Electrical installers often have to take a new branch off a cable tray that is already up, with cables lying in it. Taking down the main run costs hours, and a roughly cut corner damages cables. They need an add-on tee branch that leads a second tray off a straight run, at right angles and on the same level, while the main tray stays in place.

One person on a ladder fits it. They may cut away part of the main tray's side wall, down to its floor. The fitting should then stay on by itself while they reach for bolts. Cables must not drag over the branch tray's cut end, and the branch must come off again with hand tools. Use is indoors and dry.

Both trays are zinc-coated steel, 0.8 mm thick, 100 mm wide and 60 mm high outside. Each wall has an inward bead, 10 mm wide and 2.7 mm deep, centred 45.4 mm above the underside. Holes for M6 square-neck tray bolts (neck up to 6.5 mm) repeat every 25 mm along the tray: in the walls 26.4 mm up, and in the floor on the middle line and 18 mm in from each wall. A tray may be cut anywhere in this pattern, and wall and floor holes need not be in step.

| Target | Value |
|---|---|
| Yearly volume | 10,000 |
| Works cost, without tooling | €4 at most |
| Inside bend radius of cables | 80 mm at least |
| Length along main tray | 450 mm at most |
| Mass | 0.5 kg at most |
| Cables on the fitting, spread | 100 N, no lasting bend |
| Branch angle | 90° ± 1° |
| Height difference between tray undersides | 1 mm at most |
| Side play of branch tray before bolting | 1.5 mm at most |
| Bonding (IEC 61537) | 50 mΩ at most per joint, at 25 A |

# The design

**Getting cables round the corner**

The fitting has to do three things: guide cables round two corners, carry them across the gap, and join two trays whose holes fall where they like. I start with the corners. A straight 45° cut would be the cheapest wall, but it leaves two kinks on each side where the cables need a sweep of at least 80 mm. So each wall is a quarter circle between two straight ends that lap the trays.

The length along the main tray sets the upper limit on the radius. With 50 mm straight ends, a 125 mm radius comes to 2 × (51.2 + 125 + 50) = 452 mm, which is too long. I take 100 mm on the web's outer face. That gives 402 mm overall, and cables bend round 100.8 mm or more.

Could floor and walls be one folded sheet? The wall is 63 mm high. Laid flat, its top edge would lie at a radius of about 37 mm and would have to stretch to 100 mm, 2.7 times its length. No sheet does that. I therefore make two side rails and a floor plate. A rail bends from a nearly straight strip, and only its narrow flanges and its bead have to stretch.

A moulded plastic fitting would take the curve in one piece, but it would break the bonding path. Steel it is: DX51D strip, galvanised before forming. Indoors and dry, that zinc is enough, and skipping a coating step helps the €4 aim. The gauge is 0.8 mm. At 1.0 mm the 435 g fitting would weigh 435 × 1.25 = 544 g, over the limit.

**The side rail**

The rail is a shallow C with both flanges toward the cables. The bottom flange carries the floor and the top one passes over the tray's rim. The height adds up from the flange (0.8), the floor (0.8), the tray (60), a gap (0.6) and the top flange (0.8): 63 mm. A bead 2.7 mm deep follows the whole upper web and nests in the trays' beads. At the branch end the webs stand 100.8 mm apart, so the tray has 0.8 mm of play.

Wall holes come every 25 mm, so a bolt slot must offer at least 25 mm of travel. Mine is 40 × 7.5 mm, which gives an M6 shank 34 mm. A 35 × 2 mm slit runs above it. Near the arc, a 2 mm notch cuts the top corner, 10 mm down the web, and leaves a 4 mm strip of flange. I expect that to let the end give a little as the tray enters.

The ends are alike, so one rail turned in plan serves both sides. That means one set of tools running 20,000 pieces a year, which the cost aim wants.

**Joining floor to rails**

Rivets would put heads under the cables or the tray, so I use spot welds of 4.5 mm. Each needs about 5.6 mm of sheet to every edge, or 11.2 mm of lap. The flange is 8.5 mm wide and gives only 7 mm. Widening it to 15 mm all along would stretch its whole edge by nearly 15% round the arc (115 against 100.4 mm radius). Instead the flange has six lugs, each 16 mm wide and reaching 15 mm, with a lap of 13.5 mm. Four lie under the floor and are welded. The other two end up under the main tray and do nothing; they are the price of a rail that fits both sides. The weld sits 8.2 mm from the web, so a 13 mm electrode cap clears it, on a cranked shank that passes the bead and the top flange.

The floor rests on the flanges, so cable weight bears on steel and the welds only hold the pieces together.

**Holding on to the main tray**

If a flat floor simply lay over the main tray's floor, the branch tray would sit 1.6 mm high, outside the 1 mm allowed. So the floor steps up by two sheets, 1.6 mm, into a tongue. The tongue lies on the main floor while the rest of the plate stays below tray level, and both undersides line up. The tongue is 298 mm wide, to pass an opening of about 302 mm, and 35 mm deep. Four slots of 25 × 7 mm sit on the tray's 25 mm pitch and key the bolts' square necks.

To keep the fitting up before bolting, two tabs cut from the tongue stay at floor level and pass under the main floor. They are 13.5 mm wide and set 0.2 mm upward, so the fork is 0.6 mm for a 0.8 mm sheet. A tab bent 0.2 mm over its 15.5 mm length presses with 3 × 210,000 × 0.576 × 0.2 / 15.5³ ≈ 19.5 N at most, less where the plate around its root gives. The fitting weighs 4.3 N, and its centre of mass is about 40 mm outside the tray: 4.3 × 40 / 10 = 17 N, or 8.5 N per tab. The last 3 mm of each tab turn down 15° as a lead-in. A gap of 1.6 mm, two thicknesses, frees each tab and leaves a punch wide enough to last.

**Receiving the branch tray**

The branch tray slides in over the floor until two short ribs stop it, after about 43 mm. The ribs are 1.5 mm high against its 0.8 mm floor. Just behind them an 80 mm rib of the same height lifts cables 0.7 mm above the tray's cut edge. Its ends are closed, so it adds no cut edge. One floor slot, 32 × 7 mm, gives the middle bolt's shank 26 mm of travel, 1 mm more than the hole pitch. That holds only if the bolt's square neck is no longer than the tray's floor is thick, which the buyer has yet to confirm.

**Making it**

At 10,000 a year, press tools pay. The curved flanges need a forming tool in any case, so laser cutting would save only the blanking die and would cost more per piece. The rail is blanked to its developed outline, then arc, bead and flanges are formed together along the arc's bisector. The flange edge stretches about 8% (108.5 against 100.4 mm radius), and more between the lugs. The openings are pierced afterwards, so they are placed from the finished shape. Springback will need some overbend, to be settled at try-out.

A compound die cuts the floor's outline, slots and tab gaps. One stroke then forms step, ribs and tabs, with no trimming. The slots stay clear of the formed areas.

The only bought parts are the installer's M6 tray bolts and serrated flange nuts, sold separately. For assembly, one rail stands in a jig, pinned by its slots, with its ends against blocks of the trays' section. The floor slides in level along the arc's bisector, onto the rail's bottom flange, and the second rail slides in the same way under the other edge. All is clamped and welded from the branch end to the mouth.

**Check against the brief**

- **Volume:** met by the choice of press tools; 10,000 fittings take 30,000 pressed pieces and 80,000 spot welds a year, light work for one press and one welder.
- **Cost:** not costed; sheet, pressing and welding have to be priced against the €4 before release. One rail for both sides, coated strip and no trimming serve it. The flared floor blank works against it, as about half its strip is scrap.
- **Bend radius:** met, 100.8 mm against 80 mm.
- **Length:** met, 402 mm against 450 mm.
- **Mass:** met as drawn, 435 g against 500 g; the lock described below has to fit in the 65 g left.
- **Cable load:** to be tested. Spread over about 19,000 mm², 100 N is 0.0053 N/mm². A strip 20 mm from the mouth spans 177 mm and sees 0.0053 × 177² / 8 / (0.8² / 6) ≈ 195 MPa. The main floor close by helps, but this grade guarantees no yield point. If the floor keeps a bend, it needs a stiffening rib across that span.
- **Angle:** 90° as drawn, set by the jig; to be tested. A loose tray can stand about 1° off (0.8 mm over 43 mm) until the side bolts pull its walls flat.
- **Tray levels:** met, nominally equal (step 1.6 − floor 0.8 − tray 0.8 = 0), which leaves the whole 1 mm for tolerances.
- **Side play:** met, 0.8 mm against 1.5 mm.
- **Bonding:** to be tested through the bolted joints. It relies on the nuts' serrations biting the zinc.
- **Staying on unaided:** missed, for want of a lock. That the tabs hold the fitting's own weight is to be tested, and they bear no more than that. A push of 3 N at the branch end adds 3 × 150 / 10 = 45 N on them and can bend them, so the installer should prop that end before loading it. A knock could still drop the fitting on someone, so before release it needs a positive lock to the main tray that holds before the installer lets go and opens again with hand tools. How it catches has to be worked out: a bump on each tab, snapping into a floor hole 23 mm from the tab's root, would have to spring about 1 mm, and 3 × 210,000 × 0.8 × 1 / (2 × 23²) ≈ 476 MPa bends this strip for good. The lock's hold against a knock at the branch end has to be tested, and it adds to the works cost.
- **Cables clear of the branch tray's cut end:** met at its floor where the ribs stand, but not in the gaps between the long rib and the stops, about 6 mm wide from crest to crest, where a 6 mm cable can sink onto the edge, so those ribs must be made to overlap; missed at its side walls, whose cut edges stand about 1 mm inside the rails and must be deburred, like those of the main tray's wall. Before release, each rail also needs a rounded rib at both ends of its arc, above the floor, to hold the cables off them; with the two alike, one rail still serves both sides. They stretch the strip further, which try-out must show to be possible. Their shape has to be worked out first. They must follow the bead, where the tray's cut edge stands 2.7 mm further in. And a rib just level with the tray's wall, 1.2 mm high, already turns a cable by arccos (100.8 / 102) ≈ 9°, so its crest needs an 80 mm radius over some 12 mm to keep the cables' bend. The model still lacks both these ribs and the positive lock to the main tray. The tongue's own 0.8 mm edge remains on the main floor, burr side down.
- **Removal with hand tools:** met; two side bolts and one floor bolt free the branch tray, then two side bolts and up to four in the tongue free the fitting.
- **Main tray left in place:** met; only about 302 mm of one side wall is cut, and the fitting slides on from that side.

Two more weak spots stay open. The tongue slots are only 7 mm wide, so branches can be placed only in steps of the tray's 25 mm pitch; the buyer has to be asked whether that will do. And until it is bolted down, the tongue stands free and a modest knock can bend it at the step, so fittings must be packed with nothing bearing on it, in a pack still to be designed and drop-tested.

design.py (build123d, millimetres) builds the pieces and their assembly, and ends with product, the parts list, where each made piece names the folder of its shop programs. Its other words: joins: how the copies of a body hold; order: each copy with the way it comes from, and how far; stands: false if it is held, hung or bolted down; mounted: what a wall, door or bench holds; part_of: the larger machine; carries: the load of its use; yearly: how many are made in a year; spec: the ratings, loads, sizes and flows of such a product; tools: tool points with their payload.

FILE: design.py
"""Add-on tee branch for 60 x 100 sheet steel cable tray: two curved rails, spot welded under a flared floor."""
from math import radians, tan

from build123d import *


SHEET = 0.8
BEND_R = 0.7  # inside; the strip needs 0.8 x its thickness or more
OUTER_R = BEND_R + SHEET

# Both trays are 60 x 100 with a matching bead (IEC 61537 fixes no section); their undersides lie level with the floor's top.
TRAY_WIDTH = 100
TRAY_SHEET = SHEET  # tray and fitting are of one gauge
TRAY_PLAY = 0.8  # both sides together

# All bolt slots take M6 square-neck tray bolts (5.88 to 6.48 square as ISO 8678, but short in the neck), sold apart.
SLOT_WIDTH = 7  # keys the neck
SLOT_CROWN = 1.8
SLOT_CORNER_R = 1

# Side rail: its straight ends lap the outside of the trays.
HEIGHT = 63  # the top flange clears both trays' rims by 0.6
ARC_R = 100  # on the web's outer face
END = 50
FLANGE = 8.5
FLANGE_CORNER_R = 4.5
BEAD_Z = 47
BEAD_R = 4.5
BEAD_DEPTH = 2.7
SLOT_MARGIN = 4.5  # from the rail's end to slot and slit
RAIL_SLOT_LENGTH = 40
RAIL_SLOT_WIDTH = 7.5  # on the nut's side; the neck keys into the tray's wall
RAIL_SLOT_Z = 28
SLIT_LENGTH = 35
SLIT_WIDTH = 2
SLIT_CORNER_R = 0.6
SLIT_Z = 37
NOTCH_Y = -7.5  # from the start of the arc
NOTCH_DOWN = 10
NOTCH_IN = 4.5
LUG_REACH = 15  # from the web's outer face: weld lugs widen the bottom flange to a lap of 13.5
LUG_WIDTH = 16
LUG_R = 3  # at tip and root
LUG_ANGLES = (11, 33)  # to each side of the arc's middle, clear of the tongue's nuts
LUG_Y = -END / 2  # one more on each straight end

# Floor plate: the tongue lies over the main tray's floor and the tabs under it. The rails' outer faces at the mouth are y = 0.
FLOOR_SLOT_LENGTH = 32
FLOOR_SLOT_Y = -130
STEP = SHEET + TRAY_SHEET  # kept low for a plain tray floor, so that tongue and beads seat together
STEP_ANGLE = 20
STEP_TOP_Y = 0.5
TONGUE_WIDTH = 298
TONGUE_LENGTH = 35
TONGUE_CORNER_R = 7
TONGUE_SLOT_LENGTH = 25
TONGUE_SLOT_Y = 18.5
TONGUE_SLOT_PITCH = 25
TONGUE_PAIR_PITCH = 200  # the right pair mirrors the left
TAB_PITCH = 100  # the right tab mirrors the left
TAB_WIDTH = 13.5  # the tabs bear only the fitting's own weight: its branch end is supported until the bolts are in
TAB_ROOT_Y = -4.5
TAB_TIP_Y = 14
TAB_SET = 0.2  # the tabs rise toward the tongue and pinch the tray's floor
TAB_LEAD = 3  # their tips turn down as a lead-in
TAB_LEAD_ANGLE = 15
RELIEF = 2 * SHEET  # a punched gap frees each tab
RIB_R = 3
RIB_HEIGHT = 1.5
RIB_LENGTH = 80  # lifts the cables over the branch tray's cut edge
RIB_END_R = 2  # closed ends leave no cut edge under the cables
RIB_Y = -97.5
STOP_LENGTH = 8.5  # short ribs that stop the branch tray
STOP_Y = -104
RUN_OUT = 15  # formed faces run on past the sheet's edge

REACH = ARC_R + END  # from the mouth to the branch end
ARC_X = (TRAY_WIDTH + TRAY_PLAY) / 2 + SHEET + ARC_R
FLOOR_ARC_R = ARC_R + OUTER_R  # the floor's edge ends where the rail's bend begins
RIB_AXIS_Z = SHEET + RIB_HEIGHT - RIB_R


def bolt_slot(length, width=SLOT_WIDTH):
    """A bolt slot along x, with shallow round ends."""
    x, y = length / 2 - SLOT_CROWN, width / 2
    with BuildSketch() as slot:
        with BuildLine():
            for side in (1, -1):
                Line((-x, side * y), (x, side * y))
                ThreePointArc((side * x, y), (side * length / 2, 0), (side * x, -y))
        make_face()
        fillet(slot.vertices(), SLOT_CORNER_R)
    return slot.sketch


def rail_profile(skin, width=FLANGE):
    """What lies on the cable side of the rail's outer face (skin 0) or inner face (skin SHEET), as radius and height."""
    web = ARC_R + skin
    with BuildSketch() as profile:
        with Locations((web, skin)):
            Rectangle(width - skin, HEIGHT - 2 * skin, align=Align.MIN)
        fillet(profile.vertices().group_by(Axis.X)[0], OUTER_R - skin)
        with Locations((ARC_R + BEAD_DEPTH - BEAD_R, BEAD_Z)):
            Circle(BEAD_R + skin, mode=Mode.SUBTRACT)
        fillet(profile.vertices().sort_by_distance((web, BEAD_Z))[:2], OUTER_R - skin)
    return profile.sketch


def web_openings():
    """Bolt slot, slit and notch in one straight end, as y and z."""
    slot = bolt_slot(RAIL_SLOT_LENGTH, RAIL_SLOT_WIDTH)
    with BuildSketch() as openings:
        with Locations((SLOT_MARGIN + RAIL_SLOT_LENGTH / 2 - END, RAIL_SLOT_Z)):
            add(slot)
        with Locations((SLOT_MARGIN + SLIT_LENGTH / 2 - END, SLIT_Z)):
            RectangleRounded(SLIT_LENGTH, SLIT_WIDTH, SLIT_CORNER_R)
        with Locations((NOTCH_Y, HEIGHT)):
            RectangleRounded(SLIT_WIDTH, 2 * NOTCH_DOWN, SLIT_CORNER_R)
    return openings.sketch


def bottom_flange():
    """Half of the bottom flange in plan, with its weld lugs."""
    with BuildSketch() as plan:
        with BuildLine():
            end = Line((FLOOR_ARC_R, -END), (FLOOR_ARC_R, 0))
            JernArc(end @ 1, end % 1, FLOOR_ARC_R, 45)
            offset(amount=FLANGE - OUTER_R, side=Side.RIGHT)
        make_face()
        with Locations((0, LUG_Y), *(Rot(Z=45 - angle) for angle in LUG_ANGLES)), Locations((ARC_R + LUG_REACH, 0)):
            Rectangle(LUG_REACH - FLANGE / 2, LUG_WIDTH, align=(Align.MAX, Align.CENTER))
        fillet(plan.vertices(Select.LAST), LUG_R)
    return plan.sketch


def make_side_rail():
    """The arc turns about z from +x to +y. Its ends are alike, so one rail serves both sides."""
    with BuildPart() as rail:
        with BuildSketch(Plane.XZ) as section:
            add(rail_profile(0))
            add(rail_profile(SHEET), mode=Mode.SUBTRACT)
        extrude(amount=END, dir=(0, -1, 0))
        fillet(rail.edges().filter_by(Axis.Z).sort_by_distance((ARC_R + FLANGE, -END, HEIGHT))[0], FLANGE_CORNER_R)
        with BuildSketch(Plane.YZ.offset(ARC_R)):
            add(web_openings())
        extrude(amount=NOTCH_IN, mode=Mode.SUBTRACT)
        revolve(section.sketch.faces(), Axis.Z, 45)
        extrude(bottom_flange(), SHEET)
        mirror(about=Plane.XZ.rotated((0, 0, 45)))
    return rail.part


def rib(length, end_r, inset):
    """A round rib along x with closed ends, smaller all over by the inset."""
    with BuildPart() as body:
        with BuildSketch() as half:
            Rectangle(length - 2 * inset, RIB_R - inset, align=(Align.CENTER, Align.MIN))
            fillet(half.vertices().group_by(Axis.Y)[-1], end_r - inset)
        revolve(axis=Axis.X)
    return body.part


def floor_form(skin):
    """What lies under the floor's lower face (skin 0) or upper face (skin SHEET): the step and the ribs."""
    top = STEP_TOP_Y + (SHEET - skin) * tan(radians(STEP_ANGLE / 2))
    foot = top - STEP / tan(radians(STEP_ANGLE))
    front, back = -REACH - RUN_OUT, TONGUE_LENGTH + RUN_OUT
    long_rib, stop = rib(RIB_LENGTH, RIB_END_R, SHEET - skin), rib(2 * STOP_LENGTH, RIB_R, SHEET - skin)
    with BuildPart() as form:
        with BuildSketch(Plane.YZ) as step:
            Polygon((front, -RUN_OUT), (back, -RUN_OUT), (back, STEP + skin), (top, STEP + skin),
                    (foot, skin), (front, skin), align=None)
            fillet(step.vertices().sort_by_distance((foot, skin))[0], OUTER_R - skin)
            fillet(step.vertices().sort_by_distance((top, STEP + skin))[0], BEND_R + skin)
        extrude(amount=TONGUE_WIDTH / 2 + RUN_OUT, both=True)
        with Locations((0, RIB_Y, RIB_AXIS_Z)):
            add(long_rib)
        with Locations((0, STOP_Y, RIB_AXIS_Z)), GridLocations(2 * (ARC_X - FLOOR_ARC_R), 0, 2, 1):
            add(stop)
        flat = form.faces().filter_by(Plane.XY).sort_by(Axis.Z)[1]
        fillet(flat.inner_wires().edges(), OUTER_R - skin)
    return form.part


def floor_outline():
    """The floor in plan, flared along both rails."""
    with BuildSketch() as plan:
        with Locations((0, -REACH)):
            Rectangle(TONGUE_WIDTH, REACH + TONGUE_LENGTH, align=(Align.CENTER, Align.MIN))
        fillet(plan.vertices().group_by(Axis.Y)[-1], TONGUE_CORNER_R)
        with Locations((-ARC_X, -REACH), (ARC_X, -REACH)):
            SlotCenterToCenter(2 * END, 2 * FLOOR_ARC_R, rotation=90, mode=Mode.SUBTRACT)
    return plan.sketch


def floor_slots():
    """One bolt slot for the branch tray, two pairs for the main tray."""
    branch_slot, tongue_slot = bolt_slot(FLOOR_SLOT_LENGTH), bolt_slot(TONGUE_SLOT_LENGTH)
    with BuildSketch() as slots:
        with Locations((0, FLOOR_SLOT_Y)):
            add(branch_slot, rotation=90)
        with Locations((-TONGUE_PAIR_PITCH / 2, TONGUE_SLOT_Y), (TONGUE_PAIR_PITCH / 2, TONGUE_SLOT_Y)):
            with GridLocations(TONGUE_SLOT_PITCH, 0, 2, 1):
                add(tongue_slot, rotation=90)
    return slots.sketch


def tabs(gap=0):
    """Both tabs in plan or, with a gap, their windows in the tongue."""
    with BuildSketch() as plan:
        with Locations((0, TAB_ROOT_Y)), GridLocations(TAB_PITCH, 0, 2, 1):
            SlotOverall(2 * (TAB_TIP_Y + gap - TAB_ROOT_Y), TAB_WIDTH + 2 * gap, rotation=90)
        split(bisect_by=Plane.ZX.offset(TAB_ROOT_Y))
    return plan.sketch


def tab_form(skin):
    """What lies under the tabs' lower face (skin 0) or upper face (skin SHEET): the set and the lead-in."""
    crest = (TAB_TIP_Y - TAB_LEAD, skin + TAB_SET)
    back, drop = TAB_TIP_Y + RELIEF, (TAB_LEAD + RELIEF) * tan(radians(TAB_LEAD_ANGLE))
    with BuildPart() as form:
        with BuildSketch(Plane.YZ) as side:
            Polygon((TAB_ROOT_Y, -RUN_OUT), (back, -RUN_OUT), (back, skin + TAB_SET - drop), crest, (TAB_ROOT_Y, skin), align=None)
            fillet(side.vertices().sort_by_distance(crest)[0], BEND_R + skin)
        extrude(amount=TAB_PITCH, both=True)
    return form.part


def make_floor_plate():
    with BuildPart() as sprung_tabs:
        extrude(tabs(), STEP, both=True)
        add(tab_form(SHEET), mode=Mode.INTERSECT)
        add(tab_form(0), mode=Mode.SUBTRACT)
    with BuildPart() as floor:
        with BuildSketch():
            add(floor_outline())
            add([floor_slots(), tabs(RELIEF)], mode=Mode.SUBTRACT)
        extrude(amount=STEP + SHEET)
        add(floor_form(SHEET), mode=Mode.INTERSECT)
        add(floor_form(0), mode=Mode.SUBTRACT)
        add(sprung_tabs.part)
    return floor.part


if __name__ == "__main__":
    side_rail, floor_plate = make_side_rail(), make_floor_plate()
    assembly = Compound(children=[
        Location((0, 0, SHEET)) * floor_plate,  # Floor plate-1
        Location((-ARC_X, -ARC_R, 0)) * side_rail,  # Side rail-1
        Location((ARC_X, -ARC_R, 0), (0, 0, 90)) * side_rail,  # Side rail-2
    ])

STEEL = "galvanised steel DX51D"
product = {
    "name": "Cable tray tee branch",
    "yearly": 10000,
    "pieces": {"Floor plate": {"folder": "floor_plate", "material": STEEL, "finish": "zinc steel"},
               "Side rail": {"folder": "side_rail", "material": STEEL, "finish": "zinc steel"}},
    # A jig pins all three pieces by their bolt slots and clamps the rail ends to blocks of the trays' section
    # Each of a rail's four lugs under the floor takes a spot weld of 4.5, 6 from its tip and 8.2 from the web,
    # made with a 13 cap on a cranked shank that passes top flange and bead
    "joins": [["Side rail-1", "Floor plate-1", "weld"],
              ["Side rail-2", "Floor plate-1", "weld"]],
    "order": [{"put": ["Side rail-1"]},
              {"put": ["Floor plate-1"], "from": [1, 1, 0], "travel": END},
              {"put": ["Side rail-2"], "from": [1, -1, 0], "travel": END}],
    "part_of": "cable tray run",
    "stands": False,
    "mounted": ["Side rail-1", "Side rail-2"],  # bolted to both trays; the floor's own bolts are not counted on
    "carries": [{"on": ["Floor plate-1"], "newtons": 100}],  # the cables
    "spec": {"size": [2 * (ARC_X + END), REACH + TONGUE_LENGTH, HEIGHT], "grams": 435,
             "mates": [["Side rail-1", "cable tray 60 x 100"], ["Side rail-2", "cable tray 60 x 100"],
                       ["Floor plate-1", "cable tray 60 x 100"]],
             # The branch tray comes out first; then the unbolted fitting draws off the main tray
             "swap": {"pull": [0, -1, 0], "grip": "Side rail-2", "release": "M6 tray bolts", "live": False, "tools": True},
             # Nothing is live and no current is rated: 25 A at 50 Hz is the bonding test of IEC 61537
             "volts": 0, "amps": 25, "hz": 50, "watts_lost": 0,
             "cooling": "AN", "ip": 0, "celsius": [-20, 90]},
}
